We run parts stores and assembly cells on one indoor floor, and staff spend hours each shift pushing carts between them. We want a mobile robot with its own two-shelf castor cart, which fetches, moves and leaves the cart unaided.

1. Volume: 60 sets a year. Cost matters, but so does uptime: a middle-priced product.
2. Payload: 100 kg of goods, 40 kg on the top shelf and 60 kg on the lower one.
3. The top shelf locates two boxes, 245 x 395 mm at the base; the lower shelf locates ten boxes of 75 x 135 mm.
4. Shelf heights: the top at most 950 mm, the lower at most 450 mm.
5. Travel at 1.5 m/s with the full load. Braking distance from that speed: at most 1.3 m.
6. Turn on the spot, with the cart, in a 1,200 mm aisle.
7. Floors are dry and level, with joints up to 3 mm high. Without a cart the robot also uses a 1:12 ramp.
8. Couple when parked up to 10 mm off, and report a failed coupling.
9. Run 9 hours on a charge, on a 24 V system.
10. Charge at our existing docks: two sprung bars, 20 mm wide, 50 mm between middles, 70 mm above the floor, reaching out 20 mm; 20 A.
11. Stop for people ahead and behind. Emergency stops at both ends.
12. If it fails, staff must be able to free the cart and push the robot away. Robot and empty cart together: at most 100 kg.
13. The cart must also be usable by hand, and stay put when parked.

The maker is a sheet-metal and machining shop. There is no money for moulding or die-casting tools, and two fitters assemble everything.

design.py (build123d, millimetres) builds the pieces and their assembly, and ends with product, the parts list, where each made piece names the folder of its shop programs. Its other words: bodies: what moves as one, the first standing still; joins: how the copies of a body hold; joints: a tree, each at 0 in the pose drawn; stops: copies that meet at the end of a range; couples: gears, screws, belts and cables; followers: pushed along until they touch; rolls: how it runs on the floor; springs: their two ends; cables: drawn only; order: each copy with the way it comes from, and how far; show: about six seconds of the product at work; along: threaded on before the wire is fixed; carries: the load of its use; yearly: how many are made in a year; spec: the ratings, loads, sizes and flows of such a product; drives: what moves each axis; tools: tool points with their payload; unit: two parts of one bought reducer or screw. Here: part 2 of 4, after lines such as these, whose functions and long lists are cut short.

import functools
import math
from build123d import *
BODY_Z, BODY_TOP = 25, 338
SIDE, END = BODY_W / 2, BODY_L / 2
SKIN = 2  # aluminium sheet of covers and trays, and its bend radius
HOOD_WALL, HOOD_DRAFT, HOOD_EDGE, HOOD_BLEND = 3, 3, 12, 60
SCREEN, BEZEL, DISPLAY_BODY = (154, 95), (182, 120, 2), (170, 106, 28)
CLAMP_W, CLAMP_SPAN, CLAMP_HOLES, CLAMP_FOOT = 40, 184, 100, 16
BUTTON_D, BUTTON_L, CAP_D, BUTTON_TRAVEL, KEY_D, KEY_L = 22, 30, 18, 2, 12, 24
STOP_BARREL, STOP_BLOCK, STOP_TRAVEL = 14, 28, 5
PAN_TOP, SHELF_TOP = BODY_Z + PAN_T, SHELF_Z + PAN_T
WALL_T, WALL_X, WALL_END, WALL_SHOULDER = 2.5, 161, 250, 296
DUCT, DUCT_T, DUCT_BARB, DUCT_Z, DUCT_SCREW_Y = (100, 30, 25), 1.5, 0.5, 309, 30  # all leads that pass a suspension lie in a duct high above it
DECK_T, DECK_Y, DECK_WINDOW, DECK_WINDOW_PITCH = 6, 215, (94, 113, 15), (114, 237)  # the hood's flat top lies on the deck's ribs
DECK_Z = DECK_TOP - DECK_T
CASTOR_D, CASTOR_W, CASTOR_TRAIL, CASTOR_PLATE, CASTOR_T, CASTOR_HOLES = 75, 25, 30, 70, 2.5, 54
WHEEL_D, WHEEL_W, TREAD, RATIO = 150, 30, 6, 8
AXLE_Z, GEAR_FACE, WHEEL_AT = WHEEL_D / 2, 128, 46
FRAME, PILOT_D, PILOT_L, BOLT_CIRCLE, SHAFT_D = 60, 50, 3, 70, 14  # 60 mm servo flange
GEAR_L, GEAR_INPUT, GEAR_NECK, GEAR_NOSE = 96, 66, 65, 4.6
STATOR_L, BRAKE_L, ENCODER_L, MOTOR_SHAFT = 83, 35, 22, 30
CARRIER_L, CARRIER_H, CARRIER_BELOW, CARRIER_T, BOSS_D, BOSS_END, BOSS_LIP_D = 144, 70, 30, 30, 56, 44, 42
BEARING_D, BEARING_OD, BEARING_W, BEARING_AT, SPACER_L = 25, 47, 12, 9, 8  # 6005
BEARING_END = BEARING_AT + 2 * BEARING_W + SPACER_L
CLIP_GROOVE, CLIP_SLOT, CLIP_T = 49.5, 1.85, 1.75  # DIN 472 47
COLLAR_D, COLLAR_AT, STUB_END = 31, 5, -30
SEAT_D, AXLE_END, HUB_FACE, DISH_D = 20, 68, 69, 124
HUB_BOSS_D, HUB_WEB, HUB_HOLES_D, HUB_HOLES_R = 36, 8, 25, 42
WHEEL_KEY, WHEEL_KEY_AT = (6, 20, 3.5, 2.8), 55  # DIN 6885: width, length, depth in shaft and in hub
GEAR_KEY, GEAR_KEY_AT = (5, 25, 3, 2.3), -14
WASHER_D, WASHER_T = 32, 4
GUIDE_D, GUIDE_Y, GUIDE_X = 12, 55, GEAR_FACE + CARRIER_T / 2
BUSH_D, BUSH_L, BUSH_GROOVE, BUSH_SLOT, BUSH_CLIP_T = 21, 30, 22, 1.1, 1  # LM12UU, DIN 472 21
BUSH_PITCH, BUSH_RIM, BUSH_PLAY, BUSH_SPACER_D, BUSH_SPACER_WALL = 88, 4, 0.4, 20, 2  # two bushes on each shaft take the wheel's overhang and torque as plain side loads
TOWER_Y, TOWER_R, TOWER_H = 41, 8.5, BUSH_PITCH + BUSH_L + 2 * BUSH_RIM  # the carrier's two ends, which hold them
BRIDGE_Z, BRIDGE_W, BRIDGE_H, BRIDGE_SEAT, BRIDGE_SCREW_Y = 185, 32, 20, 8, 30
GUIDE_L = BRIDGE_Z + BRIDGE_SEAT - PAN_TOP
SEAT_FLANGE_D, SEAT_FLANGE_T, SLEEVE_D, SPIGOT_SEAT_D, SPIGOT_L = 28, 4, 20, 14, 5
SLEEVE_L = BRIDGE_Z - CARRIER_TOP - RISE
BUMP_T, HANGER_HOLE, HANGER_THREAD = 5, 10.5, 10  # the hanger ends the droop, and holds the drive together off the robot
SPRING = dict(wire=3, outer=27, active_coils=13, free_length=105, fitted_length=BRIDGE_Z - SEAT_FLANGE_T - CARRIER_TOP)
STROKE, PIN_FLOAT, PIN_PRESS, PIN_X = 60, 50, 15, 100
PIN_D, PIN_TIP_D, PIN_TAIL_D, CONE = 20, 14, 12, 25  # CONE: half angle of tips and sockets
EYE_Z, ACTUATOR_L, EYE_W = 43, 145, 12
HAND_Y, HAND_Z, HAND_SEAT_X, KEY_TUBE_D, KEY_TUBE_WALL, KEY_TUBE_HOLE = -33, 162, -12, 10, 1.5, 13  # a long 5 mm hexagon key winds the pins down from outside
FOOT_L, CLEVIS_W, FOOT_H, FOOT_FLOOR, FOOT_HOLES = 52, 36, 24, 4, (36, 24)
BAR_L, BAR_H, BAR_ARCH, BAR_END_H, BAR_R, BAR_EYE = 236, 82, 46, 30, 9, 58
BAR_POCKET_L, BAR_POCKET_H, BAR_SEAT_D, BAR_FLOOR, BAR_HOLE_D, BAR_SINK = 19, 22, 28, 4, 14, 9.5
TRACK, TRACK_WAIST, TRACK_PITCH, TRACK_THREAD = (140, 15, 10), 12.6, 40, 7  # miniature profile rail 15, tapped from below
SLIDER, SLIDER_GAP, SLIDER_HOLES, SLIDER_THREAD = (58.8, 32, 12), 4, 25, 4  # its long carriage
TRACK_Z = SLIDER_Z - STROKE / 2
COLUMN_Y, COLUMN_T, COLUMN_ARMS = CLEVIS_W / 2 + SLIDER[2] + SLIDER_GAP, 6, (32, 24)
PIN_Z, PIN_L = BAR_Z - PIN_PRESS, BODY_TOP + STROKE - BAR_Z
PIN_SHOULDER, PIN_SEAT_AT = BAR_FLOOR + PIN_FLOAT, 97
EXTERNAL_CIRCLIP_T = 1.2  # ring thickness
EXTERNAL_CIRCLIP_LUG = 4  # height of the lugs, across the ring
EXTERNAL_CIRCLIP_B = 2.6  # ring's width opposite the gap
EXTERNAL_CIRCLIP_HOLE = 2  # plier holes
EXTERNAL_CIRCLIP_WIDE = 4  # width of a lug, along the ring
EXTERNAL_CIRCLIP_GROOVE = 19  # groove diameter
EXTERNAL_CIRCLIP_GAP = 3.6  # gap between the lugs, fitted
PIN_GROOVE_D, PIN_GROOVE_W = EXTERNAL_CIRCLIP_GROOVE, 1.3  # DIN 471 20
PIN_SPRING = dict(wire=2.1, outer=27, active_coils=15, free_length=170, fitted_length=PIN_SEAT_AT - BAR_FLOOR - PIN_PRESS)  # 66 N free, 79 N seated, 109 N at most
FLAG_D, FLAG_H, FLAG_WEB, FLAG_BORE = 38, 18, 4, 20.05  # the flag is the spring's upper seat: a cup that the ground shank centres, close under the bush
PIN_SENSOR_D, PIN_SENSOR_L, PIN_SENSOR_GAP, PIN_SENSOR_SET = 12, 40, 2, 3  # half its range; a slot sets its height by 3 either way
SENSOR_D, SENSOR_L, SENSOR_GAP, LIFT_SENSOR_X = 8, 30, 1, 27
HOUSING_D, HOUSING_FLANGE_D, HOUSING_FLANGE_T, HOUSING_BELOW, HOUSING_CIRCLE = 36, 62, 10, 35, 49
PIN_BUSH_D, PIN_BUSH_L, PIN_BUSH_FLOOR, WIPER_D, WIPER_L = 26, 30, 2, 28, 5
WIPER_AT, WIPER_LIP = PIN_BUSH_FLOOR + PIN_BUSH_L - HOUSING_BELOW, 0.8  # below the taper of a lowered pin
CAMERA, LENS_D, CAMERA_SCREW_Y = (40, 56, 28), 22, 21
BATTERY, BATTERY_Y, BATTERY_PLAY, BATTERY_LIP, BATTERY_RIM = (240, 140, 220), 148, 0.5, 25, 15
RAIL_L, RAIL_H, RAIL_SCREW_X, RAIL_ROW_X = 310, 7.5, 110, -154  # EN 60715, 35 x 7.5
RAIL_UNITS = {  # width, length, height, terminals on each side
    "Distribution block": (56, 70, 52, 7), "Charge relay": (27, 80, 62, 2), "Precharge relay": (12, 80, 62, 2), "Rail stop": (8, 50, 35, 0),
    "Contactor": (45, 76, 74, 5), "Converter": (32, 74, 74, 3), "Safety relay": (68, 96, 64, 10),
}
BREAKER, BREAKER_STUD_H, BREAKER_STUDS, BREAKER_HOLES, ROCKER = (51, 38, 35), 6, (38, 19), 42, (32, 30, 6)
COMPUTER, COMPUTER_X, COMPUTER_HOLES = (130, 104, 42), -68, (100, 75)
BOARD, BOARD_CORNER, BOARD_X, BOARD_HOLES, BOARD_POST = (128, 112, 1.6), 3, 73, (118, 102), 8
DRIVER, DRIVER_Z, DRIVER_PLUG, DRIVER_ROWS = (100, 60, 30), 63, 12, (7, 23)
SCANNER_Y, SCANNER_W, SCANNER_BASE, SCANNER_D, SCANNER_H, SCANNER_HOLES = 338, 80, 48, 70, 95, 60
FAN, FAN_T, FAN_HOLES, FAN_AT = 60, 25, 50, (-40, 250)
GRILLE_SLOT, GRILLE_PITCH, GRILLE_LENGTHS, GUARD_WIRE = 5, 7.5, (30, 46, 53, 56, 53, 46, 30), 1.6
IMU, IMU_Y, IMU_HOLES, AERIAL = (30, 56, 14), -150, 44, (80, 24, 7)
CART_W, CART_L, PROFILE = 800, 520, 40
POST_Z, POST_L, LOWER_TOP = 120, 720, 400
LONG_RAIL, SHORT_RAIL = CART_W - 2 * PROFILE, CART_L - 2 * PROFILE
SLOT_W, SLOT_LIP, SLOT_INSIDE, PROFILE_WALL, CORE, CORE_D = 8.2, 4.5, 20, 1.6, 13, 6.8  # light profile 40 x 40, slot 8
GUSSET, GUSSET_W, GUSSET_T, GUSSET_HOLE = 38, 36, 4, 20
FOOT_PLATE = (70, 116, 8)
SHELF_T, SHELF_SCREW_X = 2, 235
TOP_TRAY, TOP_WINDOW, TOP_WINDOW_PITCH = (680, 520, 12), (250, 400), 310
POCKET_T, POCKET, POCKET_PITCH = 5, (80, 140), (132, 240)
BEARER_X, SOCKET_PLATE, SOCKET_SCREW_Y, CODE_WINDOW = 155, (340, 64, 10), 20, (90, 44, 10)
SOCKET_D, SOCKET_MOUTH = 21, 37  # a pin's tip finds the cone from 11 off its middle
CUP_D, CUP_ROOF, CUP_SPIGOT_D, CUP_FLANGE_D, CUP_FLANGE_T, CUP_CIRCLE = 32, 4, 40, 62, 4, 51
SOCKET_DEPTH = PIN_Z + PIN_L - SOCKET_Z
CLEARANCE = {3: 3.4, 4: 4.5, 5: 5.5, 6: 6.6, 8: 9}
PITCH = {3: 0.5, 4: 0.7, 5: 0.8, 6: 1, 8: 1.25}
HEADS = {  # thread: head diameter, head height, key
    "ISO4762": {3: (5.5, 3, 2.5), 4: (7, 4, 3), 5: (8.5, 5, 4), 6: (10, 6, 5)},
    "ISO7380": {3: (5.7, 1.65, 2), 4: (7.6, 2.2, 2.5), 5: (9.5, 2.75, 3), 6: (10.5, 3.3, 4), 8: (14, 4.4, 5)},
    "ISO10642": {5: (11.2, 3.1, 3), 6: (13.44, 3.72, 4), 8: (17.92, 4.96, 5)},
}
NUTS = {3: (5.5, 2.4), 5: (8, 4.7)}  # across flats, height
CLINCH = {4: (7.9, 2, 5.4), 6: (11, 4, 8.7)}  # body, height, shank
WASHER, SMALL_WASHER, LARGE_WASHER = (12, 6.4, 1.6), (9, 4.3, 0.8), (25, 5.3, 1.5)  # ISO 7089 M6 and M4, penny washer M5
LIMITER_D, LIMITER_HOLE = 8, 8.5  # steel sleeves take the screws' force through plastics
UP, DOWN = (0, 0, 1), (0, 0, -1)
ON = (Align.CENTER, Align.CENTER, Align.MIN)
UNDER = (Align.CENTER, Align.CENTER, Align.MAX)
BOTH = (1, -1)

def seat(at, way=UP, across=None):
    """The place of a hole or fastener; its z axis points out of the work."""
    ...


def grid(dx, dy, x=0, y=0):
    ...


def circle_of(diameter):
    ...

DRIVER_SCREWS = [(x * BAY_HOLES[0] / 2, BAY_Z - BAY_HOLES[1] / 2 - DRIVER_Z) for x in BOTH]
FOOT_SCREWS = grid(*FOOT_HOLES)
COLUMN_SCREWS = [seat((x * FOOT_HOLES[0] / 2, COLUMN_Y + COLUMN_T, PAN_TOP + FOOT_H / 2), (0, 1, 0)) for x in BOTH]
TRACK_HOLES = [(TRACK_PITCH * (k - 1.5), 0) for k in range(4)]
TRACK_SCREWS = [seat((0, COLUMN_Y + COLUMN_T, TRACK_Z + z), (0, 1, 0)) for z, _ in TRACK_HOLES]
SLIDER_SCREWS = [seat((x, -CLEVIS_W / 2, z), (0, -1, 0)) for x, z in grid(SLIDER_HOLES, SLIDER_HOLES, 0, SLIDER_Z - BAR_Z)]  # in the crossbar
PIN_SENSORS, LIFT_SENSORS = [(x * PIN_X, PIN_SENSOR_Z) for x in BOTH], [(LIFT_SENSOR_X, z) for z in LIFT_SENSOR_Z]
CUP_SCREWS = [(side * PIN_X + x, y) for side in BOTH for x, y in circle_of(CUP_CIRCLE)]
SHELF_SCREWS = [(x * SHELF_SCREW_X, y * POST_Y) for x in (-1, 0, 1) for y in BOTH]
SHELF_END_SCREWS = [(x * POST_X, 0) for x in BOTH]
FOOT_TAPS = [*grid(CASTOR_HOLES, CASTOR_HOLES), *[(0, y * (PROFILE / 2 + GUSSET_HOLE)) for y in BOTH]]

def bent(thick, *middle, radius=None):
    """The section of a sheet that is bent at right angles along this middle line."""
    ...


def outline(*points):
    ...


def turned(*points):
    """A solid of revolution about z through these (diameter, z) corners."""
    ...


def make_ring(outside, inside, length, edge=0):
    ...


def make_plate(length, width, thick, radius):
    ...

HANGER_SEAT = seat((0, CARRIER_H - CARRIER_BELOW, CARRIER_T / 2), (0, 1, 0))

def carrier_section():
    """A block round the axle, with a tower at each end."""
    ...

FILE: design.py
def make_carrier():
    with BuildPart() as carrier:
        with BuildSketch():
            add(carrier_section())
        extrude(amount=CARRIER_T)
        Cylinder(BOSS_D / 2, BOSS_END, align=ON)
        groove = BEARING_AT - CLIP_SLOT
        add(turned((0, 0), (PILOT_D + 1, 0), (PILOT_D, 0.5), (PILOT_D, PILOT_L + 0.3), (BEARING_OD + 1, PILOT_L + 0.3), (BEARING_OD, PILOT_L + 0.8), (BEARING_OD, groove), (CLIP_GROOVE, groove), (CLIP_GROOVE, BEARING_AT),
                   (BEARING_OD, BEARING_AT), (BEARING_OD, BEARING_END), (BOSS_LIP_D, BEARING_END), (BOSS_LIP_D, BOSS_END), (0, BOSS_END)), mode=Mode.SUBTRACT)
        with Locations(circle_of(BOLT_CIRCLE)):
            Hole(CLEARANCE[5] / 2)
        with Locations(HANGER_SEAT):
            add(tapped_hole(5, HANGER_THREAD), mode=Mode.SUBTRACT)
        mouth = [(0, 0), (BUSH_D + 1, 0), (BUSH_D, 0.5), (BUSH_D, BUSH_RIM - BUSH_SLOT), (BUSH_GROOVE, BUSH_RIM - BUSH_SLOT), (BUSH_GROOVE, BUSH_RIM), (BUSH_D, BUSH_RIM)]
        with Locations([seat((x * GUIDE_Y, -CARRIER_BELOW, CARRIER_T / 2), (0, 1, 0)) for x in BOTH]):  # one bore through each tower keeps its two bushes in line
            add(turned(*mouth, *[(d, TOWER_H - z) for d, z in reversed(mouth)]), mode=Mode.SUBTRACT)
    return carrier.part


BUSH_SPACER_L = BUSH_PITCH - BUSH_L - BUSH_PLAY


def make_bush_spacer():
    return make_ring(BUSH_SPACER_D, BUSH_SPACER_D - 2 * BUSH_SPACER_WALL, BUSH_SPACER_L)


AXLE_DIAMETERS = SHAFT_D - 0.03, BEARING_D + 0.01, SEAT_D - 0.03  # stub f7, bearing seat k6, wheel seat f7
AXLE_PROFILE = [
    (AXLE_DIAMETERS[0] - 2, STUB_END), (AXLE_DIAMETERS[0], STUB_END + 1), (AXLE_DIAMETERS[0], COLLAR_AT), (COLLAR_D, COLLAR_AT), (COLLAR_D, BEARING_AT),
    (AXLE_DIAMETERS[1], BEARING_AT), (AXLE_DIAMETERS[1], BEARING_END - 1), (AXLE_DIAMETERS[1] - 1, BEARING_END - 0.5),
    (AXLE_DIAMETERS[2], BEARING_END - 0.5), (AXLE_DIAMETERS[2], AXLE_END - 1), (AXLE_DIAMETERS[2] - 2, AXLE_END),
]
AXLE_THREAD = 18
KEYWAYS = [(WHEEL_KEY, WHEEL_KEY_AT, SEAT_D), (GEAR_KEY, GEAR_KEY_AT, SHAFT_D)]


def key_seat(key, at, shaft):
    return seat((shaft / 2 - key[2], 0, at), (1, 0, 0), UP)


def tapped_hole(size, thread):
    """A blind tapped hole below z = 0: the thread at its major diameter, and the drill's run-on."""
    core, deep = round(size - PITCH[size], 1), thread + 3 * PITCH[size]
    return turned((0, 0), (size, 0), (size, -thread), (core, -thread), (core, -deep), (0, -deep - 0.3 * core))


def make_axle():
    with BuildPart() as axle:
        add(turned((0, STUB_END), *AXLE_PROFILE, (0, AXLE_END)))
        with Locations((0, 0, AXLE_END)):
            add(tapped_hole(8, AXLE_THREAD), mode=Mode.SUBTRACT)
        for key, at, shaft in KEYWAYS:
            with BuildSketch(Plane(key_seat(key, at, shaft))):
                SlotOverall(key[1], key[0])
            extrude(amount=key[0], mode=Mode.SUBTRACT)
    return axle.part


def make_key(key):
    with BuildPart() as piece:
        with BuildSketch():
            SlotOverall(key[1], key[0])
        extrude(amount=key[0])
    return piece.part


INNER_SPACER, OUTER_SPACER = (COLLAR_D, BEARING_D + 0.2, SPACER_L, 0.3), (BEARING_OD - 0.2, BOSS_LIP_D, SPACER_L, 0.3)
END_WASHER = (WASHER_D, CLEARANCE[8], WASHER_T, 0.5)


def make_inner_spacer():
    return make_ring(*INNER_SPACER)


def make_outer_spacer():
    return make_ring(*OUTER_SPACER)


def make_end_washer():
    return make_ring(*END_WASHER)


RIM_D, WHEEL_END = WHEEL_D - 2 * TREAD, WHEEL_AT + WHEEL_W
WEB_FACES = [WHEEL_AT + (WHEEL_W + way * HUB_WEB) / 2 for way in BOTH]


def make_wheel_hub():
    outer, inner = WEB_FACES
    with BuildPart() as hub:
        add(turned((SEAT_D + 1, BEARING_END), (COLLAR_D, BEARING_END), (COLLAR_D, WHEEL_AT), (HUB_BOSS_D, WHEEL_AT), (HUB_BOSS_D, inner), (DISH_D, inner), (DISH_D, WHEEL_AT), (RIM_D, WHEEL_AT),
                   (RIM_D, WHEEL_END), (DISH_D, WHEEL_END), (DISH_D, outer), (HUB_BOSS_D, outer), (HUB_BOSS_D, HUB_FACE), (SEAT_D, HUB_FACE), (SEAT_D, BEARING_END + 0.5)))
        with PolarLocations(HUB_HOLES_R, 6, 30):
            Hole(HUB_HOLES_D / 2)
        Box(SEAT_D / 2 + WHEEL_KEY[3], WHEEL_KEY[0], WHEEL_END, align=(Align.MIN, Align.CENTER, Align.MIN), mode=Mode.SUBTRACT)
    return hub.part


def make_tyre():
    with BuildPart() as tyre:
        with Locations((0, 0, WHEEL_AT)):
            Cylinder(WHEEL_D / 2, WHEEL_W, align=ON)
        fillet(tyre.edges().filter_by(GeomType.CIRCLE), 3)
        Hole(RIM_D / 2)
    return tyre.part


def make_circlip(groove, width, thick):
    with BuildPart() as clip:
        add(make_ring(groove, groove - 2 * width, thick))
        Box(groove / 7, groove, thick, align=(Align.CENTER, Align.MAX, Align.MIN), mode=Mode.SUBTRACT)
    return clip.part


def make_external_circlip_ring():
    inner = EXTERNAL_CIRCLIP_GROOVE / 2  # it sits on the groove's floor
    across = EXTERNAL_CIRCLIP_GAP / 2 + EXTERNAL_CIRCLIP_WIDE / 2  # from the middle to a plier hole
    with BuildPart() as ring:
        with BuildSketch() as flat:
            with Locations((0, 0.2 * EXTERNAL_CIRCLIP_B)):
                Circle(inner + 0.8 * EXTERNAL_CIRCLIP_B)  # off centre: the ring thins towards its lugs
            with Locations((-across, -0.6 * inner), (across, -0.6 * inner)):
                Rectangle(EXTERNAL_CIRCLIP_WIDE, inner + EXTERNAL_CIRCLIP_LUG, align=(Align.CENTER, Align.MAX))
            Circle(inner + EXTERNAL_CIRCLIP_LUG, mode=Mode.INTERSECT)
            Circle(inner, mode=Mode.SUBTRACT)
            Rectangle(EXTERNAL_CIRCLIP_GAP, inner + 2 * EXTERNAL_CIRCLIP_LUG, align=(Align.CENTER, Align.MAX), mode=Mode.SUBTRACT)
            fillet(flat.vertices(), 0.15 * EXTERNAL_CIRCLIP_B)
            down = math.sqrt((inner + EXTERNAL_CIRCLIP_LUG - EXTERNAL_CIRCLIP_HOLE) ** 2 - across**2)
            with Locations((-across, -down), (across, -down)):
                Circle(EXTERNAL_CIRCLIP_HOLE / 2, mode=Mode.SUBTRACT)  # for the pliers
        extrude(amount=EXTERNAL_CIRCLIP_T)
    return ring.part


def servo_flange(corner=True):
    """The 60 mm square with its corners cut; behind a flange they are cut further, to pass screws and key."""
    with BuildSketch() as square:
        Rectangle(FRAME, FRAME)
        chamfer(square.vertices(), 3 if corner else 19)
    return square.sketch


GEAR_INPUT_FACE = seat((-GEAR_NECK, 0, -GEAR_INPUT), (-1, 0, 0), UP)


def make_gearhead_case():
    with BuildPart() as case:
        with BuildSketch():
            add(servo_flange())
        extrude(amount=-12)
        with BuildSketch():
            add(servo_flange(False))
        extrude(amount=-GEAR_L)
        Cylinder(PILOT_D / 2 - 0.01, PILOT_L, align=ON)
        with BuildSketch(Plane(GEAR_INPUT_FACE)):
            add(servo_flange())
        extrude(amount=-14)
        with Locations(GEAR_INPUT_FACE):
            Cylinder(FRAME / 2 - 2, GEAR_NECK, align=UNDER)
            Cylinder(PILOT_D / 2, PILOT_L + 0.5, align=UNDER, mode=Mode.SUBTRACT)
            Cylinder(12.2, GEAR_NECK - 13, align=UNDER, mode=Mode.SUBTRACT)
            with Locations(circle_of(BOLT_CIRCLE)):
                Hole(2.5, 14)
        with Locations((0, 0, PILOT_L)):
            Cylinder(13.2, GEAR_INPUT + 20, align=UNDER, mode=Mode.SUBTRACT)
        with Locations(circle_of(BOLT_CIRCLE)):
            Hole(2.5, 12)
    return case.part


def make_gearhead_output():
    with BuildPart() as shaft:
        with Locations((0, 0, GEAR_NOSE)):  # it stands clear of the axle's collar, so that only the wheel bearings locate the axle
            Cylinder(13, GEAR_NOSE - PILOT_L + GEAR_INPUT + 19.8, align=UNDER)
            Cylinder(SHAFT_D / 2, GEAR_NOSE - STUB_END + 2, align=UNDER, mode=Mode.SUBTRACT)
            Box(SHAFT_D / 2 + GEAR_KEY[3], GEAR_KEY[0], GEAR_NOSE - STUB_END, align=(Align.MIN, Align.CENTER, Align.MAX), mode=Mode.SUBTRACT)
    return shaft.part


def make_gearhead_input():
    with BuildPart() as hub:
        with Locations((0, 0, -PILOT_L - 0.2)):
            Cylinder(12, GEAR_NECK - 13.4 - PILOT_L, align=UNDER)
        Cylinder(SHAFT_D / 2, MOTOR_SHAFT + 2, align=UNDER, mode=Mode.SUBTRACT)
        Box(SHAFT_D / 2 + GEAR_KEY[3], GEAR_KEY[0], MOTOR_SHAFT, align=(Align.MIN, Align.CENTER, Align.MAX), mode=Mode.SUBTRACT)
    return hub.part


MOTOR_SOCKET, ENCODER_SOCKET = Pos(0, FRAME / 2 + 8, 46), seat((0, FRAME / 2 + 5, STATOR_L + BRAKE_L + 2), DOWN, (1, 0, 0))


def make_motor_stator():
    with BuildPart() as stator:
        with BuildSketch():
            add(servo_flange())
        extrude(amount=8)
        with BuildSketch():
            add(servo_flange(False))
        extrude(amount=STATOR_L)
        Cylinder(PILOT_D / 2 - 0.01, PILOT_L, align=UNDER)
        with Locations(MOTOR_SOCKET):  # angled plug for power and brake
            Box(20, 16, 24, align=UNDER)
        with Locations((0, 0, 14)):
            Cylinder(15.5, STATOR_L, align=ON, mode=Mode.SUBTRACT)
        Hole(SHAFT_D / 2 + 0.1)
        with Locations(circle_of(BOLT_CIRCLE)):
            Hole(CLEARANCE[5] / 2)
    return stator.part


def make_motor_rotor():
    end = STATOR_L + BRAKE_L + 8
    with BuildPart() as rotor:
        add(turned((0, -MOTOR_SHAFT), (SHAFT_D - 1, -MOTOR_SHAFT), (SHAFT_D, 0.5 - MOTOR_SHAFT), (SHAFT_D, 14.2), (30, 14.2), (30, STATOR_L - 0.2), (8, STATOR_L - 0.2), (8, end), (0, end)))
        with Locations(key_seat(GEAR_KEY, -17, SHAFT_D)):  # it is sold with its key
            add(make_key((GEAR_KEY[0], 20)))
    return rotor.part


def make_motor_brake():
    with BuildPart() as brake:
        with BuildSketch(Plane.XY.offset(STATOR_L)):
            add(servo_flange(False))
        extrude(amount=BRAKE_L)
        with Locations((0, 0, STATOR_L + BRAKE_L)):
            Hole(4.1, BRAKE_L)
    return brake.part


def make_motor_encoder():
    start = STATOR_L + BRAKE_L
    with BuildPart() as encoder:
        with Locations((0, 0, start)):
            Cylinder(FRAME / 2 - 2, ENCODER_L, align=ON)
        fillet(encoder.edges().group_by(Axis.Z)[-1], 3)
        with Locations(ENCODER_SOCKET):  # angled plug for the signals
            Box(14, 20, 14, align=UNDER)
        with Locations((0, 0, start)):
            Hole(4.1, 10)
    return encoder.part


GUIDE_THREAD, GUIDE_EDGE, GUIDE_SEAT_D = 16, 0.5, GUIDE_D + 0.03


def make_guide_shaft():
    with BuildPart() as shaft:
        Cylinder(GUIDE_D / 2, GUIDE_L, align=ON)
        chamfer(shaft.edges().filter_by(GeomType.CIRCLE), GUIDE_EDGE)
        with Locations((0, 0, GUIDE_L), seat((0, 0, 0), DOWN)):
            add(tapped_hole(6, GUIDE_THREAD), mode=Mode.SUBTRACT)
    return shaft.part


def make_guide_bridge():
    """Origin under the middle of the two guide seats; +x faces the side wall."""
    back = WALL_X - GUIDE_X
    with BuildPart() as bridge:
        with Locations((back - BRIDGE_W / 2, 0)):
            add(make_plate(BRIDGE_W, CARRIER_L, BRIDGE_H, 2))
        with Locations([(0, y * GUIDE_Y) for y in BOTH]):
            add(turned((0, 0), (GUIDE_SEAT_D + 1, 0), (GUIDE_SEAT_D, 0.5), (GUIDE_SEAT_D, BRIDGE_SEAT), (0, BRIDGE_SEAT)), mode=Mode.SUBTRACT)
            Hole(CLEARANCE[6] / 2)
        with Locations(seat((0, 0, 0), DOWN)):  # it centres the spring's guide round the hanger
            CounterBoreHole(HANGER_HOLE / 2, SPIGOT_SEAT_D / 2, SPIGOT_L + 0.5)
        with Locations([seat((back, y * BRIDGE_SCREW_Y, BRIDGE_H / 2), (1, 0, 0)) for y in BOTH]):
            add(tapped_hole(6, GUIDE_THREAD), mode=Mode.SUBTRACT)
    return bridge.part


SPIGOT_D = SPIGOT_SEAT_D - 0.2
SLEEVE_PROFILE = [(SLEEVE_D - 2, -SLEEVE_L), (SLEEVE_D, 1 - SLEEVE_L), (SLEEVE_D, -SEAT_FLANGE_T), (SEAT_FLANGE_D, -SEAT_FLANGE_T), (SEAT_FLANGE_D, 0)]
SPIGOT_PROFILE = [(SPIGOT_D, 0), (SPIGOT_D, SPIGOT_L - 0.5), (SPIGOT_D - 1, SPIGOT_L)]


def make_spring_guide():
    return turned((HANGER_HOLE, -SLEEVE_L), *SLEEVE_PROFILE, *SPIGOT_PROFILE, (HANGER_HOLE, SPIGOT_L))


def make_spring(spring):
    return make_ring(spring["outer"], spring["outer"] - 2 * spring["wire"], spring["fitted_length"])


def make_suspension_spring():
    return make_spring(SPRING)


def make_bump_washer():
    return make_ring(SEAT_FLANGE_D, HANGER_HOLE, BUMP_T)


# ================================================================ castors: the wheel trails at +y
def make_castor_plate(race):
    with BuildPart() as plate:
        with Locations((0, 0, -CASTOR_T)):
            add(make_plate(CASTOR_PLATE, CASTOR_PLATE, CASTOR_T, 6))
        with Locations(grid(CASTOR_HOLES, CASTOR_HOLES)):
            Hole(CLEARANCE[6] / 2)
        add(turned((0, -CASTOR_T), (race - 14, -CASTOR_T), (race - 5, -6.5), (10, -6.5), (10, -14.2), (15, -14.2), (11, -16.5), (0, -16.5)))  # upper race and king pin
    return plate.part


def make_castor_fork(height, race, brake):
    top, axle, inside = -11.5, CASTOR_D / 2 - height, 16
    with BuildPart() as fork:
        x, z = inside + CASTOR_T / 2, top - CASTOR_T / 2
        with BuildSketch(Plane.XZ):
            add(bent(CASTOR_T, (-x, -height), (-x, z), (x, z), (x, -height), radius=4))
        extrude(amount=CASTOR_D, both=True)
        with BuildSketch(Plane.YZ):
            rear = [(race / 2, top), (CASTOR_TRAIL + 10, axle + 4)] if not brake else [(56, top), (56, axle + 30), (CASTOR_TRAIL + 12, axle + 2)]
            add(outline((-race / 2, top), (-race / 2, top - 20), (CASTOR_TRAIL - 9, axle - 8), (CASTOR_TRAIL + 7, axle - 10), *reversed(rear)))
        extrude(amount=CASTOR_D, both=True, mode=Mode.INTERSECT)
        add(turned((10.2, top - 1), (race, top - 1), (race, top + 1.5), (race - 5, -6.7), (10.2, -6.7)))  # lower race
        Hole(5.1)
        with Locations(seat((0, CASTOR_TRAIL, axle), (1, 0, 0))):
            Cylinder(4, 2 * inside + 2 * CASTOR_T)
        for side in BOTH:  # axle bolt and nut
            with BuildSketch(Plane(seat((side * (inside + CASTOR_T), CASTOR_TRAIL, axle), (side, 0, 0)))):
                RegularPolygon(6.5, 6, major_radius=False)
            extrude(amount=3)
        if brake:
            with BuildSketch(Plane.YZ):
                add(outline((44, top - 1), (44, top - 12), (66, top - 20), (68, top - 16), (56, top - 8), (56, top - 1)))
            extrude(amount=inside, both=True)
    return fork.part


def make_castor_wheel():
    with BuildPart() as wheel:
        Cylinder(CASTOR_D / 2, CASTOR_W)
        fillet(wheel.edges().filter_by(GeomType.CIRCLE), 5)
        with Locations((0, 0, CASTOR_W / 2), (0, 0, -CASTOR_W / 2)):
            Cylinder(CASTOR_D / 2 - 11, 10, mode=Mode.SUBTRACT)
        Cylinder(10, 31.6)
        Hole(4.1)
    return wheel.part


# ================================================================ coupling
PIN_RUN = PIN_D - 0.05  # e7 in the bronze bush
PIN_THREAD, PIN_ROOT = 12, 0.5
PIN_TAPER = (PIN_RUN - PIN_TIP_D) / 2 / math.tan(math.radians(CONE))
PIN_GROOVE_AT = PIN_SEAT_AT + FLAG_WEB
PIN_PROFILE = [(PIN_TAIL_D - 1, 0), (PIN_TAIL_D, 0.5), (PIN_TAIL_D, PIN_SHOULDER), (PIN_RUN, PIN_SHOULDER), (PIN_RUN, PIN_L - PIN_TAPER), (PIN_TIP_D, PIN_L)]


def make_coupling_pin():
    with BuildPart() as pin:
        add(turned((0, 0), *PIN_PROFILE, (0, PIN_L)))
        fillet(pin.edges().filter_by(lambda e: e.geom_type == GeomType.CIRCLE and (round(2 * e.radius), round(e.arc_center.Z)) == (PIN_TAIL_D, PIN_SHOULDER)), PIN_ROOT)
        with Locations((0, 0, PIN_GROOVE_AT)):
            add(make_ring(PIN_D + 1, PIN_GROOVE_D, PIN_GROOVE_W), mode=Mode.SUBTRACT)
        with Locations(seat((0, 0, 0), DOWN)):
            add(tapped_hole(5, PIN_THREAD), mode=Mode.SUBTRACT)
    return pin.part


def make_pin_spring():
    return make_spring(PIN_SPRING)


FLAG_RIM = FLAG_WEB - FLAG_H
FLAG_OUTSIDE = [(FLAG_D - 1, FLAG_RIM), (FLAG_D, FLAG_RIM + 0.5), (FLAG_D, FLAG_WEB - 0.5), (FLAG_D - 1, FLAG_WEB)]
FLAG_INSIDE = [(BAR_SEAT_D + 2, FLAG_RIM), (BAR_SEAT_D, FLAG_RIM + 1), (BAR_SEAT_D, 0), (FLAG_BORE, 0), (FLAG_BORE, FLAG_WEB - 0.3), (FLAG_BORE + 0.6, FLAG_WEB)]


def make_pin_flag():
    """Origin in the spring's seat."""
    return turned(*FLAG_OUTSIDE, *reversed(FLAG_INSIDE))


HOUSING_TOP = BODY_TOP - DECK_Z
HOUSING_OUTSIDE = [(HOUSING_D, -HOUSING_BELOW), (HOUSING_D, -HOUSING_FLANGE_T), (HOUSING_FLANGE_D, -HOUSING_FLANGE_T), (HOUSING_FLANGE_D, 0), (HOUSING_D, 0), (HOUSING_D, HOUSING_TOP - 1), (HOUSING_D - 2, HOUSING_TOP)]
HOUSING_INSIDE = [
    (WIPER_D + 1, HOUSING_TOP), (WIPER_D, HOUSING_TOP - 0.5), (WIPER_D, WIPER_AT), (PIN_BUSH_D + 1, WIPER_AT), (PIN_BUSH_D, WIPER_AT - 0.5),
    (PIN_BUSH_D, PIN_BUSH_FLOOR - HOUSING_BELOW), (PIN_D + 2, PIN_BUSH_FLOOR - HOUSING_BELOW), (PIN_D + 2, -HOUSING_BELOW),
]


def make_pin_housing():
    with BuildPart() as housing:
        add(turned(*HOUSING_OUTSIDE, *HOUSING_INSIDE))
        with Locations(circle_of(HOUSING_CIRCLE)):
            Hole(2.5)
    return housing.part


CLEVIS_THREAD = 13


def clevis_bore():
    """For an ISO 7379 shoulder screw 8 x 25 that comes from -y: reamed in the near cheek, tapped in the far one."""
    with BuildPart() as bore:
        with Locations(seat((0, EYE_W / 2, 0), (0, -1, 0))):
            Cylinder(4, CLEVIS_W, align=ON)
            add(tapped_hole(6, CLEVIS_THREAD))
    return bore.part


def crossbar_section():
    """A yoke over the actuator, with arms at 45 degrees."""
    inner = 2 * PIN_X - BAR_L / 2
    half = [(inner - BAR_ARCH, BAR_ARCH), (inner, 0), (BAR_L / 2, 0), (BAR_L / 2, BAR_END_H), (inner, BAR_END_H), (inner - BAR_H + BAR_END_H, BAR_H)]
    with BuildSketch() as yoke:
        add(outline(*half, *[(-x, z) for x, z in reversed(half)]))
        fillet([v for v in yoke.vertices() if (round(abs(v.X)), round(v.Y)) in (half[0], half[4])], BAR_R)
    return yoke.sketch


def make_crossbar():
    with BuildPart() as bar:
        with BuildSketch(Plane.XZ):
            add(crossbar_section())
        extrude(amount=CLEVIS_W / 2, both=True)
        with BuildSketch(Plane.XY.offset(BAR_ARCH)):
            RectangleRounded(BAR_POCKET_L, EYE_W, 3.5)
        extrude(amount=BAR_POCKET_H, mode=Mode.SUBTRACT)
        with Locations([(x * PIN_X, 0, BAR_END_H) for x in BOTH]):  # the tails pass clear: only the bushes guide the pins
            CounterBoreHole(BAR_HOLE_D / 2, BAR_SEAT_D / 2, BAR_END_H - BAR_FLOOR)
        with Locations(SLIDER_SCREWS):
            CounterBoreHole(CLEARANCE[3] / 2, 3.25, BAR_SINK)
        with Locations((0, 0, BAR_EYE)):
            add(clevis_bore(), mode=Mode.SUBTRACT)
    return bar.part


FOOT_THREAD, FOOT_W = 11, COLUMN_Y + CLEVIS_W / 2
FOOT_MIDDLE = (0, COLUMN_Y - FOOT_W / 2)


def make_actuator_foot():
    with BuildPart() as foot:
        with Locations(FOOT_MIDDLE):
            add(make_plate(FOOT_L, FOOT_W, FOOT_H, 2))
        with Locations((0, 0, FOOT_FLOOR)):
            Box(FOOT_L, EYE_W, FOOT_H, align=ON, mode=Mode.SUBTRACT)
        with Locations((0, 0, EYE_Z - PAN_TOP)):
            add(clevis_bore(), mode=Mode.SUBTRACT)
        with Locations([seat((x, y, 0), DOWN) for x, y in FOOT_SCREWS] + [Pos(0, -COLUMN_T, -PAN_TOP) * s for s in COLUMN_SCREWS]):
            add(tapped_hole(5, FOOT_THREAD), mode=Mode.SUBTRACT)
    return foot.part


def make_lift_column():
    """It carries the crossbar's rail and the four sensors."""
    height = TRACK_Z + TRACK[0] / 2 - PAN_TOP
    with BuildPart() as column:
        with BuildSketch(Plane.XZ.offset(-COLUMN_Y)) as flat:
            with Locations((0, PAN_TOP + height / 2)):
                Rectangle(FOOT_L, height)
            for (x, z), arm in zip((PIN_SENSORS[0], LIFT_SENSORS[1]), COLUMN_ARMS):
                with Locations((0, z)):
                    Rectangle(2 * x + arm, arm)
            fillet(flat.vertices(), 4)
            with Locations(PIN_SENSORS):
                SlotCenterToCenter(2 * PIN_SENSOR_SET, PIN_SENSOR_D + 0.5, rotation=90, mode=Mode.SUBTRACT)
            with Locations(LIFT_SENSORS):
                Circle(SENSOR_D / 2 + 0.25, mode=Mode.SUBTRACT)
        extrude(amount=-COLUMN_T)
        for seats, size in ((COLUMN_SCREWS, 5), (TRACK_SCREWS, 4)):
            with Locations(seats):
                Hole(CLEARANCE[size] / 2)
    return column.part


def track_section(play=0):
    wide, waist, high = TRACK[1] / 2 + play, TRACK_WAIST / 2 + play, TRACK[2]
    half = [(wide, 0), (wide, 0.45 * high), (waist, 0.58 * high), (waist, 0.68 * high), (wide, 0.8 * high), (wide, high + play)]
    return outline(*half, *[(-y, z) for y, z in reversed(half)])


def make_lift_rail():
    with BuildPart() as rail:
        with BuildSketch(Plane.YZ):
            add(track_section())
        extrude(amount=TRACK[0] / 2, both=True)
        with Locations(TRACK_HOLES):
            Hole(2, TRACK_THREAD)
    return rail.part


def make_lift_carriage():
    with BuildPart() as carriage:
        with Locations((0, 0, SLIDER_GAP)):
            add(make_plate(*SLIDER, 1))
        with BuildSketch(Plane.YZ):
            add(track_section(0.15))
        extrude(amount=SLIDER[0], both=True, mode=Mode.SUBTRACT)
        with Locations([(x, y, SLIDER_GAP + SLIDER[2]) for x, y in grid(SLIDER_HOLES, SLIDER_HOLES)]):
            Hole(1.5, SLIDER_THREAD)
    return carriage.part


HAND_DRIVE = seat((HAND_SEAT_X, HAND_Y, HAND_Z - EYE_Z), (-1, 0, 0))
ACTUATOR_LEAD = Pos(0, HAND_Y, HAND_Z - EYE_Z + 10)
KEY_TUBE_L = SIDE + SKIN + HAND_SEAT_X


def make_actuator_case():
    """Origin in the lower eye."""
    with BuildPart() as case:
        with Locations((0, -16, 12)):
            add(make_plate(38, 70, 30, 12))
        with BuildSketch(Plane.XZ):
            Circle(8)
            Rectangle(16, 13, align=(Align.CENTER, Align.MIN))
            Circle(4.05, mode=Mode.SUBTRACT)
        extrude(amount=EYE_W / 2 - 0.2, both=True)
        with Locations((0, 0, 42)):
            Cylinder(13, ACTUATOR_L - 58, align=ON)
        with Locations(ACTUATOR_LEAD):  # its motor, with the hand drive at its end
            Cylinder(16, ACTUATOR_LEAD.position.Z - 42, align=UNDER)
        with Locations(HAND_DRIVE):
            Cylinder(KEY_TUBE_D / 2 + 0.1, 10, align=ON, mode=Mode.SUBTRACT)
        with BuildSketch(Plane(HAND_DRIVE)):
            RegularPolygon(2.5, 6, major_radius=False)
        extrude(amount=-6, mode=Mode.SUBTRACT)
        with Locations((0, 0, 20)):
            Cylinder(8.1, ACTUATOR_L, align=ON, mode=Mode.SUBTRACT)
    return case.part


def make_actuator_rod():
    """Origin in the rod's eye."""
    with BuildPart() as rod:
        with Locations((0, 0, 8)):
            Cylinder(8, ACTUATOR_L - 12, align=UNDER)
        with Locations([(0, y * (EYE_W - 0.2), -14) for y in BOTH]):
            Box(20, EYE_W, 30, align=ON, mode=Mode.SUBTRACT)
        with Locations(seat((0, 0, 0), (0, 1, 0))):
            Hole(4.05)
    return rod.part


def make_key_tube():
    return make_ring(KEY_TUBE_D, KEY_TUBE_D - 2 * KEY_TUBE_WALL, KEY_TUBE_L)


def make_shoulder_screw():
    with BuildPart() as screw:
        add(turned((0, -36), (5, -36), (6, -35.5), (6, -25), (7.97, -25), (7.97, 0), (13, 0), (13, 5.5), (0, 5.5)))
        with BuildSketch(Plane.XY.offset(5.5)):
            RegularPolygon(2, 6, major_radius=False)
        extrude(amount=-3.3, mode=Mode.SUBTRACT)
    return screw.part

# ================================================================ bought electrics
def make_unit(size, holes=(), face=UP, radius=3):
    """A case that stands on z = 0, with M4 or M5 holes (places, size) 11 deep in its top or underside."""
    with BuildPart() as unit:
        add(make_plate(*size, radius))
        for places, thread in holes:
            with Locations([(x, y, size[2] if face == UP else 0) for x, y in places]):
                Hole(thread / 2, 11)
    return unit.part


BATTERY_POSTS, BATTERY_POST_H = [(-95, -48), (-60, -48), (80, -48)], 12  # plus, minus, and the socket of its management board


def make_battery():
    with BuildPart() as battery:
        add(make_plate(*BATTERY, 8))
        chamfer(battery.edges().group_by(Axis.Z)[-1], 3)
        with Locations([(x, y, BATTERY[2]) for x, y in BATTERY_POSTS]):
            Cylinder(10, BATTERY_POST_H, align=ON)
    return battery.part


SOCKET_H = 6  # how far a socket stands out from its case
DRIVER_SOCKETS = [seat((DRIVER_PLUG * (k - 3.5), DRIVER[1] / 2 + SOCKET_H, DRIVER_ROWS[k % 2]), (0, 1, 0), (1, 0, 0)) for k in range(8)]  # staggered along its top
COMPUTER_SOCKETS = {y: [seat((24 * k, y * (COMPUTER[1] / 2 + SOCKET_H), 18), (0, y, 0), (1, 0, 0)) for k in range(-2, 3)] for y in BOTH}
DISPLAY_SOCKET = seat((60, 35, -DISPLAY_BODY[2] - SOCKET_H), DOWN)
CAMERA_SOCKET = seat((0, -CAMERA[1] / 2 - SOCKET_H, 10), (0, -1, 0))
IMU_SOCKET = seat((0, 0, IMU[2] + SOCKET_H))
SCANNER_SOCKETS = [seat((x * 22, SCANNER_W / 2 + SOCKET_H, 30), (0, 1, 0)) for x in (-1, 0, 1)]


def make_socket(size=13):
    """A keyed socket with its plug in it; the cable leaves at the origin."""
    with BuildPart() as socket:
        Box(size, size, SOCKET_H, align=UNDER)
        chamfer(socket.edges().filter_by(Axis.Z)[0], size / 4)
    return socket.part


def make_servo_driver():
    with BuildPart() as driver:
        add(make_plate(*DRIVER, 1))
        with Locations(DRIVER_SCREWS):
            Hole(CLEARANCE[4] / 2)
        with Locations((0, -8, DRIVER[2])):
            with GridLocations(0, 8, 1, 5):  # fins
                Box(DRIVER[0], 4, 12, mode=Mode.SUBTRACT)
        with Locations(DRIVER_SOCKETS):
            add(make_socket(DRIVER_PLUG))
    return driver.part


BREAKER_TERMINALS = [seat((x, y, -BREAKER[2] - BREAKER_STUD_H), DOWN) for x, y in grid(*BREAKER_STUDS)]


def make_breaker():
    with BuildPart() as breaker:
        with Locations((0, 0, -BREAKER[2])):
            add(make_plate(*BREAKER, 2))
        with GridLocations(BREAKER_HOLES, 0, 2, 1):
            Hole(1.5, 7)
        add(make_plate(*ROCKER, 1))
        with Locations(BREAKER_TERMINALS):
            Cylinder(5, BREAKER_STUD_H, align=UNDER)
    return breaker.part


def make_computer():
    length, width, height = COMPUTER
    with BuildPart() as computer:
        add(make_unit(COMPUTER, [(grid(*COMPUTER_HOLES), 4)], DOWN))
        with Locations((0, 0, height)):
            with GridLocations(8, 0, 15, 1):  # fins
                Box(4, width, 16, mode=Mode.SUBTRACT)
        with Locations(COMPUTER_SOCKETS[1] + COMPUTER_SOCKETS[-1]):
            add(make_socket())
    return computer.part


def make_din_rail():
    with BuildPart() as rail:
        with BuildSketch(Plane.YZ):
            add(bent(1, (-17.5, RAIL_H - 0.5), (-13, RAIL_H - 0.5), (-13, 0.5), (13, 0.5), (13, RAIL_H - 0.5), (17.5, RAIL_H - 0.5), radius=0.8))
        extrude(amount=RAIL_L / 2, both=True)
        with GridLocations(2 * RAIL_SCREW_X, 0, 2, 1):
            Hole(CLEARANCE[4] / 2)
    return rail.part


def rail_terminals(name, side):
    width, length, height, count = RAIL_UNITS[name]
    return [seat((width * ((k + 0.5) / count - 0.5), side * (length / 2 - 6), round(0.7 * height))) for k in range(count)]


def make_rail_unit(name):
    """A device whose foot clips over the rail's lips; z = 0 is the rail's underside."""
    width, length, height, terminals = RAIL_UNITS[name]
    shoulder = round(0.7 * height)
    half = [(15, 3), (length / 2, 3), (length / 2, shoulder), (23, shoulder), (23, height)]
    lip = [(15, RAIL_H - 1), (17.5, RAIL_H - 1), (17.5, RAIL_H)]
    side = [*reversed(lip), *half]
    with BuildPart() as unit:
        with BuildSketch(Plane.YZ):
            add(outline(*side, *[(-y, z) for y, z in reversed(side)]))
        extrude(amount=width / 2, both=True)
        if terminals:
            with Locations(rail_terminals(name, 1) + rail_terminals(name, -1)):  # spring terminals
                Hole(2.7, 2)
    return unit.part


def make_scanner_body():
    with BuildPart() as body:
        add(make_unit((SCANNER_W, SCANNER_W, SCANNER_BASE), [(grid(SCANNER_HOLES, SCANNER_HOLES), 4)], DOWN, 10))
        with Locations(SCANNER_SOCKETS):
            add(make_socket())
    return body.part


def make_scanner_head():
    d, z = SCANNER_D, SCANNER_BASE
    return turned((0, z), (d, z), (d, z + 6), (d - 14, z + 6), (d - 2, SCANNER_H - 12), (d, SCANNER_H - 12), (d, SCANNER_H - 2), (d - 4, SCANNER_H), (0, SCANNER_H))


def make_camera():
    with BuildPart() as camera:
        add(make_unit(CAMERA, [([(0, y * CAMERA_SCREW_Y) for y in BOTH], 5)]))
        Cylinder(LENS_D / 2, CAMERA[2] + DECK_T + HOOD_WALL - 0.5, align=ON)
        with Locations(CAMERA_SOCKET):
            add(make_socket(10))
    return camera.part


def make_inertial_sensor():
    length, width, height = IMU
    with BuildPart() as sensor:
        add(make_plate(length, width, 4, 4))
        add(make_plate(length, IMU_HOLES - 12, height, 3))
        with GridLocations(0, IMU_HOLES, 1, 2):
            Hole(CLEARANCE[4] / 2)
        with Locations(IMU_SOCKET):
            add(make_socket(10))
    return sensor.part


FAN_LEAD = seat((FAN / 2, 0, FAN_T / 2), (1, 0, 0))


def make_fan_case():
    with BuildPart() as case:
        add(make_plate(FAN, FAN, FAN_T, 4))
        Hole(FAN / 2 - 1.5)
        with Locations(grid(FAN_HOLES, FAN_HOLES)):
            Hole(2.15)
        Cylinder(15.5, 3, align=ON)
        with PolarLocations(FAN / 4 + 6, 3):  # struts
            Box(16, 3, 3, align=ON)
    return case.part


def make_fan_impeller():
    with BuildPart() as impeller:
        with Locations((0, 0, 3.2)):
            Cylinder(15.5, FAN_T - 4, align=ON)
        with Locations((0, 0, 14)):
            with PolarLocations(20, 7):  # flat blades
                Box(13, 18, 1, rotation=(50, 0, 0))
    return impeller.part


def make_fan_guard():
    with BuildPart() as guard:
        with BuildSketch():
            for radius in range(FAN // 2 - 2, 6, -6):
                Circle(radius + GUARD_WIRE / 2)
                Circle(radius - GUARD_WIRE / 2, mode=Mode.SUBTRACT)
            for turn in (45, -45):
                Rectangle(FAN_HOLES * math.sqrt(2), GUARD_WIRE, rotation=turn)
            with Locations(grid(FAN_HOLES, FAN_HOLES)):
                Circle(CLEARANCE[4] / 2 + GUARD_WIRE)
                Circle(CLEARANCE[4] / 2, mode=Mode.SUBTRACT)
        extrude(amount=GUARD_WIRE)
    return guard.part


def make_barrel(d, length, head, head_h, face=0):
    """A panel part: its head on z = 0, its threaded barrel below, and a recess for its face."""
    with BuildPart() as barrel:
        Cylinder(d / 2, length, align=UNDER)
        if head:
            Cylinder(head / 2, head_h, align=ON)
            chamfer(barrel.edges().group_by(Axis.Z)[-1], 0.6)
        if face:
            Cylinder(face / 2, head_h, align=ON, mode=Mode.SUBTRACT)
    return barrel.part


def make_push_button():
    with BuildPart() as button:
        add(make_barrel(BUTTON_D, BUTTON_L, 25, 2.2))
        with Locations((0, 0, -BUTTON_TRAVEL)):
            Cylinder(CAP_D / 2 + 0.1, BUTTON_L, align=ON, mode=Mode.SUBTRACT)
    return button.part


def make_button_cap():
    with BuildPart() as cap:
        Cylinder(CAP_D / 2, 3, align=ON)
        fillet(cap.edges().group_by(Axis.Z)[-1], 0.7)
    return cap.part


def make_key_switch():
    with BuildPart() as switch:  # without its key; barrel and case are one
        add(make_barrel(KEY_D, KEY_L, 15, 6))
        with Locations((0, 0, 6)):
            Box(1.5, 7, 8, mode=Mode.SUBTRACT)
    return switch.part


def make_stop_body():
    with BuildPart() as body:
        add(make_barrel(BUTTON_D, STOP_BARREL, 29.5, 7))
        Cylinder(9, 7, align=ON, mode=Mode.SUBTRACT)
    return body.part


def make_stop_head():
    with BuildPart() as head:
        with Locations((0, 0, 12)):
            Cylinder(20, 14, align=ON)
        fillet(head.edges().group_by(Axis.Z)[-1], 8)
        fillet(head.edges().group_by(Axis.Z)[0], 1.5)
        with Locations((0, 0, STOP_TRAVEL)):
            Cylinder(8.9, 8, align=ON)
    return head.part


def make_stop_contacts():
    with BuildPart() as contacts:
        with Locations((0, 0, -STOP_BARREL)):
            Box(29, 29, 6, align=UNDER)
            Box(20, 34, STOP_BLOCK, align=UNDER)
    return contacts.part


def make_display_case():
    with BuildPart() as case:
        add(make_plate(*BEZEL, 4))
        with Locations((0, 0, -DISPLAY_BODY[2])):
            add(make_unit(DISPLAY_BODY, [([(x * CLAMP_HOLES / 2, 0) for x in BOTH], 4)], DOWN, 4))
        with Locations((0, 0, 1)):
            Box(*SCREEN, 1, align=ON, mode=Mode.SUBTRACT)
        with Locations(DISPLAY_SOCKET):
            add(make_socket())
    return case.part


def make_display_screen():
    with BuildPart() as screen:
        with Locations((0, 0, 1)):
            Box(*SCREEN, 1, align=ON)
    return screen.part


BOARD_SCREWS = grid(*BOARD_HOLES)


def make_control_board():
    with BuildPart() as board:
        add(make_plate(*BOARD, BOARD_CORNER))
        with Locations(BOARD_SCREWS):
            Hole(1.6)
    return board.part


def make_grommet(hole, panel, grip=0):
    bore, flange, lip = hole - 6 - grip, hole + 6, hole + 1.4
    return turned((bore, 2), (flange, 2), (flange, 0), (hole, 0), (hole, -panel), (lip, -panel), (lip, -panel - 0.5), (hole - 1, -panel - 3), (bore, -panel - 3))


def make_window_grommet(length, width, radius, panel):
    layer = lambda grow, thick: make_plate(length + 2 * grow, width + 2 * grow, thick, radius + grow)
    with BuildPart() as grommet:
        for grow, z, thick in ((3, 0, 2), (0, -panel, panel), (0.7, -panel - 3, 3)):  # flange, neck and lip
            with Locations((0, 0, z)):
                add(layer(grow, thick))
        chamfer(grommet.edges().group_by(Axis.Z)[0], 2)
        with Locations((0, 0, -panel - 3)):
            add(layer(-3, panel + 5), mode=Mode.SUBTRACT)
    return grommet.part


DUCT_RIM = DUCT[2] - DUCT_T
DUCT_CATCH = (DUCT_RIM - 4, DUCT_RIM - 2.5)  # the groove along each wall that the lid's barb snaps into


def make_duct_section(half):
    with BuildPart() as length:
        with BuildSketch(Plane.YZ):
            add(outline(*half, *[(-y, z) for y, z in reversed(half)]))
        extrude(amount=DUCT[0] / 2, both=True)
    return length.part


def make_cable_duct():
    side, (low, high) = DUCT[1] / 2, DUCT_CATCH
    with BuildPart() as duct:
        add(make_duct_section([(side, 0), (side, low), (side - DUCT_BARB, low), (side - DUCT_BARB, high), (side, high), (side, DUCT_RIM), (side - DUCT_T, DUCT_RIM), (side - DUCT_T, DUCT_T)]))
        with GridLocations(2 * DUCT_SCREW_Y, 0, 2, 1):
            Hole(CLEARANCE[4] / 2)
    return duct.part


def make_duct_lid():
    side, (low, high) = DUCT[1] / 2, DUCT_CATCH
    return make_duct_section([(side + 1, DUCT[2]), (side + 1, low), (side, low), (side - DUCT_BARB, high), (side, high), (side, DUCT_RIM)])


# ================================================================ cart
def profile_section():
    half, wide, web = PROFILE / 2, SLOT_INSIDE / 2, 0.7 * PROFILE_WALL
    under, skin, rib, cell = half - SLOT_LIP, half - PROFILE_WALL, SLOT_W / 2 + 2.7, half - wide - 2 * PROFILE_WALL
    slot = [(CORE / 2, CORE / 2 - web), (wide + web, wide), (skin, wide), (skin, rib), (under, rib), (under, SLOT_W / 2), (half + 1, SLOT_W / 2)]
    with BuildSketch() as section:
        RectangleRounded(PROFILE, PROFILE, 3)
        with PolarLocations(0, 4):
            add(outline(*slot, *[(x, -y) for x, y in reversed(slot)]), mode=Mode.SUBTRACT)
        with Locations(grid(half + wide, half + wide)):
            RectangleRounded(cell, cell, 1.5, mode=Mode.SUBTRACT)
        Circle(CORE_D / 2, mode=Mode.SUBTRACT)
    return section.sketch


def make_profile(length):
    with BuildPart() as profile:
        with BuildSketch():
            add(profile_section())
        extrude(amount=length)
    return profile.part


POST_THREAD = 22


def make_post():
    with BuildPart() as post:
        add(make_profile(POST_L))
        Hole(4, POST_THREAD)
    return post.part


def make_long_rail():
    return make_profile(LONG_RAIL)


def make_short_rail():
    return make_profile(SHORT_RAIL)


def make_end_cap():
    with BuildPart() as cap:
        add(make_plate(PROFILE, PROFILE, SHELF_T, 3))
        Cylinder((CORE_D + 0.1) / 2, 8, align=UNDER)
    return cap.part


def make_gusset():
    """Its legs lie along +x and +z from the inside corner."""
    with BuildPart() as gusset:
        with BuildSketch(Plane.XZ):
            with BuildLine():
                Polyline((GUSSET_T, GUSSET), (0, GUSSET), (0, 0), (GUSSET, 0), (GUSSET, GUSSET_T))
                SagittaArc((GUSSET, GUSSET_T), (GUSSET_T, GUSSET), 5)
            make_face()
        extrude(amount=GUSSET_W / 2, both=True)
        with Locations((GUSSET_T, 0, GUSSET_T)):
            Box(GUSSET, GUSSET_W - 8, GUSSET, align=(Align.MIN, Align.CENTER, Align.MIN), mode=Mode.SUBTRACT)
        with Locations(GUSSET_SEATS):
            Hole(CLEARANCE[6] / 2, GUSSET_T + 1)
    return gusset.part


GUSSET_SEATS = [seat((GUSSET_HOLE, 0, GUSSET_T), UP, (1, 0, 0)), seat((GUSSET_T, 0, GUSSET_HOLE), (1, 0, 0), UP)]


def make_slot_nut():
    side = [(3.9, 1.2), (3.9, 0), (6.75, 0), (6.75, -4), (4.35, -6.4)]
    with BuildPart() as nut:
        with BuildSketch(Plane.YZ):
            add(outline(*side, *[(-y, z) for y, z in reversed(side)]))
        extrude(amount=11, both=True)
        Hole(3)
    return nut.part


def make_foot_plate():
    with BuildPart() as plate:
        add(make_plate(*FOOT_PLATE, 4))
        with Locations(FOOT_TAPS):
            Hole(3)
        with Locations(seat((0, 0, 0), DOWN)):
            CounterSinkHole(CLEARANCE[8] / 2, HEADS["ISO10642"][8][0] / 2, None, 90)
    return plate.part


def make_shelf_plate():
    with BuildPart() as shelf:
        with BuildSketch() as flat:
            Rectangle(CART_W, CART_L)
            with Locations(grid(CART_W, CART_L)):
                Rectangle(2 * PROFILE + 2, 2 * PROFILE + 2, mode=Mode.SUBTRACT)
            fillet(flat.vertices(), 2)
            with Locations(SHELF_SCREWS + SHELF_END_SCREWS):
                Circle(CLEARANCE[6] / 2, mode=Mode.SUBTRACT)
        extrude(amount=SHELF_T)
    return shelf.part


def make_top_tray():
    with BuildPart() as tray:
        with BuildSketch():
            RectangleRounded(*TOP_TRAY[:2], 3)
            with GridLocations(TOP_WINDOW_PITCH, 0, 2, 1):
                RectangleRounded(*TOP_WINDOW, 6, mode=Mode.SUBTRACT)
            with Locations(SHELF_SCREWS):
                Circle(LIMITER_HOLE / 2, mode=Mode.SUBTRACT)
        extrude(amount=TOP_TRAY[2])
    return tray.part


def make_pocket_tray():
    with BuildPart() as tray:
        with BuildSketch():
            RectangleRounded(LONG_RAIL - 2, SHORT_RAIL - 2, 3)
            with GridLocations(*POCKET_PITCH, 5, 2):
                RectangleRounded(*POCKET, 3, mode=Mode.SUBTRACT)
        extrude(amount=POCKET_T)
    return tray.part


SOCKET_LEAD = (SOCKET_MOUTH - SOCKET_D) / 2 / math.tan(math.radians(CONE))
CUP_H, CUP_FLANGE_TOP = SOCKET_DEPTH + CUP_ROOF, SOCKET_PLATE[2] + CUP_FLANGE_T
CUP_OUTSIDE = [
    (CUP_SPIGOT_D - 1, 0), (CUP_SPIGOT_D, 0.5), (CUP_SPIGOT_D, SOCKET_PLATE[2]), (CUP_FLANGE_D, SOCKET_PLATE[2]),
    (CUP_FLANGE_D, CUP_FLANGE_TOP), (CUP_D, CUP_FLANGE_TOP), (CUP_D, CUP_H - 1), (CUP_D - 2, CUP_H),
]


def make_socket_cup():
    with BuildPart() as cup:  # its cone is greased
        add(turned(*CUP_OUTSIDE, (0, CUP_H), (0, SOCKET_DEPTH), (SOCKET_D, SOCKET_DEPTH), (SOCKET_D, SOCKET_LEAD), (SOCKET_MOUTH, 0)))
        with Locations(circle_of(CUP_CIRCLE)):
            Hole(CLEARANCE[5] / 2)
    return cup.part


def make_socket_plate():
    with BuildPart() as plate:
        with BuildSketch():
            RectangleRounded(*SOCKET_PLATE[:2], 8)
            RectangleRounded(*CODE_WINDOW, mode=Mode.SUBTRACT)  # the camera reads the cart's code on the shelf's underside through this window
            with GridLocations(2 * PIN_X, 0, 2, 1):
                Circle(CUP_SPIGOT_D / 2 + 0.15, mode=Mode.SUBTRACT)
        extrude(amount=SOCKET_PLATE[2])
        with Locations(CUP_SCREWS):
            Hole(2.5)
        with Locations([seat((x, y, 0), DOWN) for x, y in grid(2 * BEARER_X, 2 * SOCKET_SCREW_Y)]):
            CounterSinkHole(CLEARANCE[6] / 2, HEADS["ISO10642"][6][0] / 2, None, 90)
    return plate.part


# ================================================================ fasteners
def make_screw(standard, size, length):
    head, high, key = HEADS[standard][size]
    tip = [(0, -length), (size - 1, -length), (size, 0.5 - length)]
    top = 0 if standard == "ISO10642" else high
    with BuildPart() as screw:
        if standard == "ISO10642":
            add(turned(*tip, (size, -high), (head, 0), (0, 0)))
        elif standard == "ISO4762":
            add(turned(*tip, (size, 0), (head, 0), (head, 0.9 * high), (head - 0.2 * high, high), (0, high)))
        else:
            with BuildSketch(Plane.XZ):
                with BuildLine():
                    Polyline((0.35 * size, high), (0, high), *[(d / 2, z) for d, z in tip], (size / 2, 0), (head / 2, 0), (head / 2, 0.15 * high))
                    SagittaArc((head / 2, 0.15 * high), (0.35 * size, high), -0.12 * high)
                make_face()
            revolve(axis=Axis.Z)
        with BuildSketch(Plane.XY.offset(top)):
            RegularPolygon(key / 2, 6, major_radius=False)
        extrude(amount=-0.6 * high, mode=Mode.SUBTRACT)
    return screw.part


def make_nut(size, flats, high):
    with BuildPart() as nut:
        with BuildSketch():
            RegularPolygon(flats / 2, 6, major_radius=False)
            Circle(size / 2, mode=Mode.SUBTRACT)
        extrude(amount=high)
    return nut.part


def make_lock_nut(size):
    flats, high = NUTS[size]
    with BuildPart() as nut:
        add(make_nut(size, flats, high))
        add(make_ring(flats - 0.5, size, size + 1))
    return nut.part


def make_clinch_nut(size):
    body, high, shank = CLINCH[size]
    return turned((size, -0.9), (shank, -0.9), (shank, 0), (body, 0), (body, high), (size, high))


def make_standoff(length, size=4):
    with BuildPart() as standoff:
        with BuildSketch():
            RegularPolygon(4, 6, major_radius=False)
        extrude(amount=length)
        Cylinder(size / 2, 8, align=UNDER)
        with Locations((0, 0, length)):
            Hole(size / 2, 2 * size + 2)
    return standoff.part


# ================================================================ where each copy stands, what holds it, and when it goes in
PLACES, WHERE, BODIES, JOINS, JOINTS, STOPS, SPRINGS, ROLLING = {}, {}, {"frame": []}, [], [], [], [], []


def fit(piece, places, body="frame"):
    """Sets copies of a piece at these places and gives their names."""
    names = []
    for place in places if isinstance(places, list) else [places]:
        PLACES.setdefault(piece, []).append(place)
        names.append(f"{piece}-{len(PLACES[piece])}")
        WHERE[names[-1]] = place
    BODIES.setdefault(body, []).extend(names)
    return names


def join(some, others, how):
    JOINS.extend([a, b, how] for a, b in zip(some, others * len(some) if len(others) == 1 else others))


def point(place):
    return [round(v, 3) for v in place.position]


def axis(place, along=UP):
    return [round(v, 4) + 0.0 for v in (place * Pos(along)).position - place.position]


def put(names, way=UP, travel=350):
    return {"put": names, "from": list(way), "travel": travel}


def along(names, own=UP, travel=40):
    """Steps that bring these copies in along an axis of their own."""
    ways = {}
    for name in names:
        ways.setdefault(tuple(axis(WHERE[name], own)), []).append(name)
    return [put(same, way, travel) for way, same in ways.items()]


def screws(piece, seats, body="frame", lift=0):
    # screws into metal have a pre-applied locking patch
    return along(fit(piece, [s * Pos(0, 0, lift) for s in seats], body), travel=int(piece.split("x")[-1]) + 5)


def through_plastic(screw, limiter, thick, seats, body="frame"):
    """Screws with washers, on sleeves as long as the plastic under these seats is thick."""
    sleeves, washers = fit(limiter, [s * Pos(0, 0, -thick) for s in seats], body), fit("Washer M6", seats, body)
    return [*along(sleeves, travel=20), *along(washers, travel=10), *screws(screw, seats, body, WASHER[2])]


def group(name, steps, way=UP, travel=350, path=None):
    return [{"group": name, "steps": steps}, {"put": ["@" + name], "path": path} if path else put(["@" + name], way, travel)]


def hinge(name, on, place):
    JOINTS.append({"name": name, "type": "hinge", "on": on, "moves": name, "at": point(place), "axis": axis(place)})
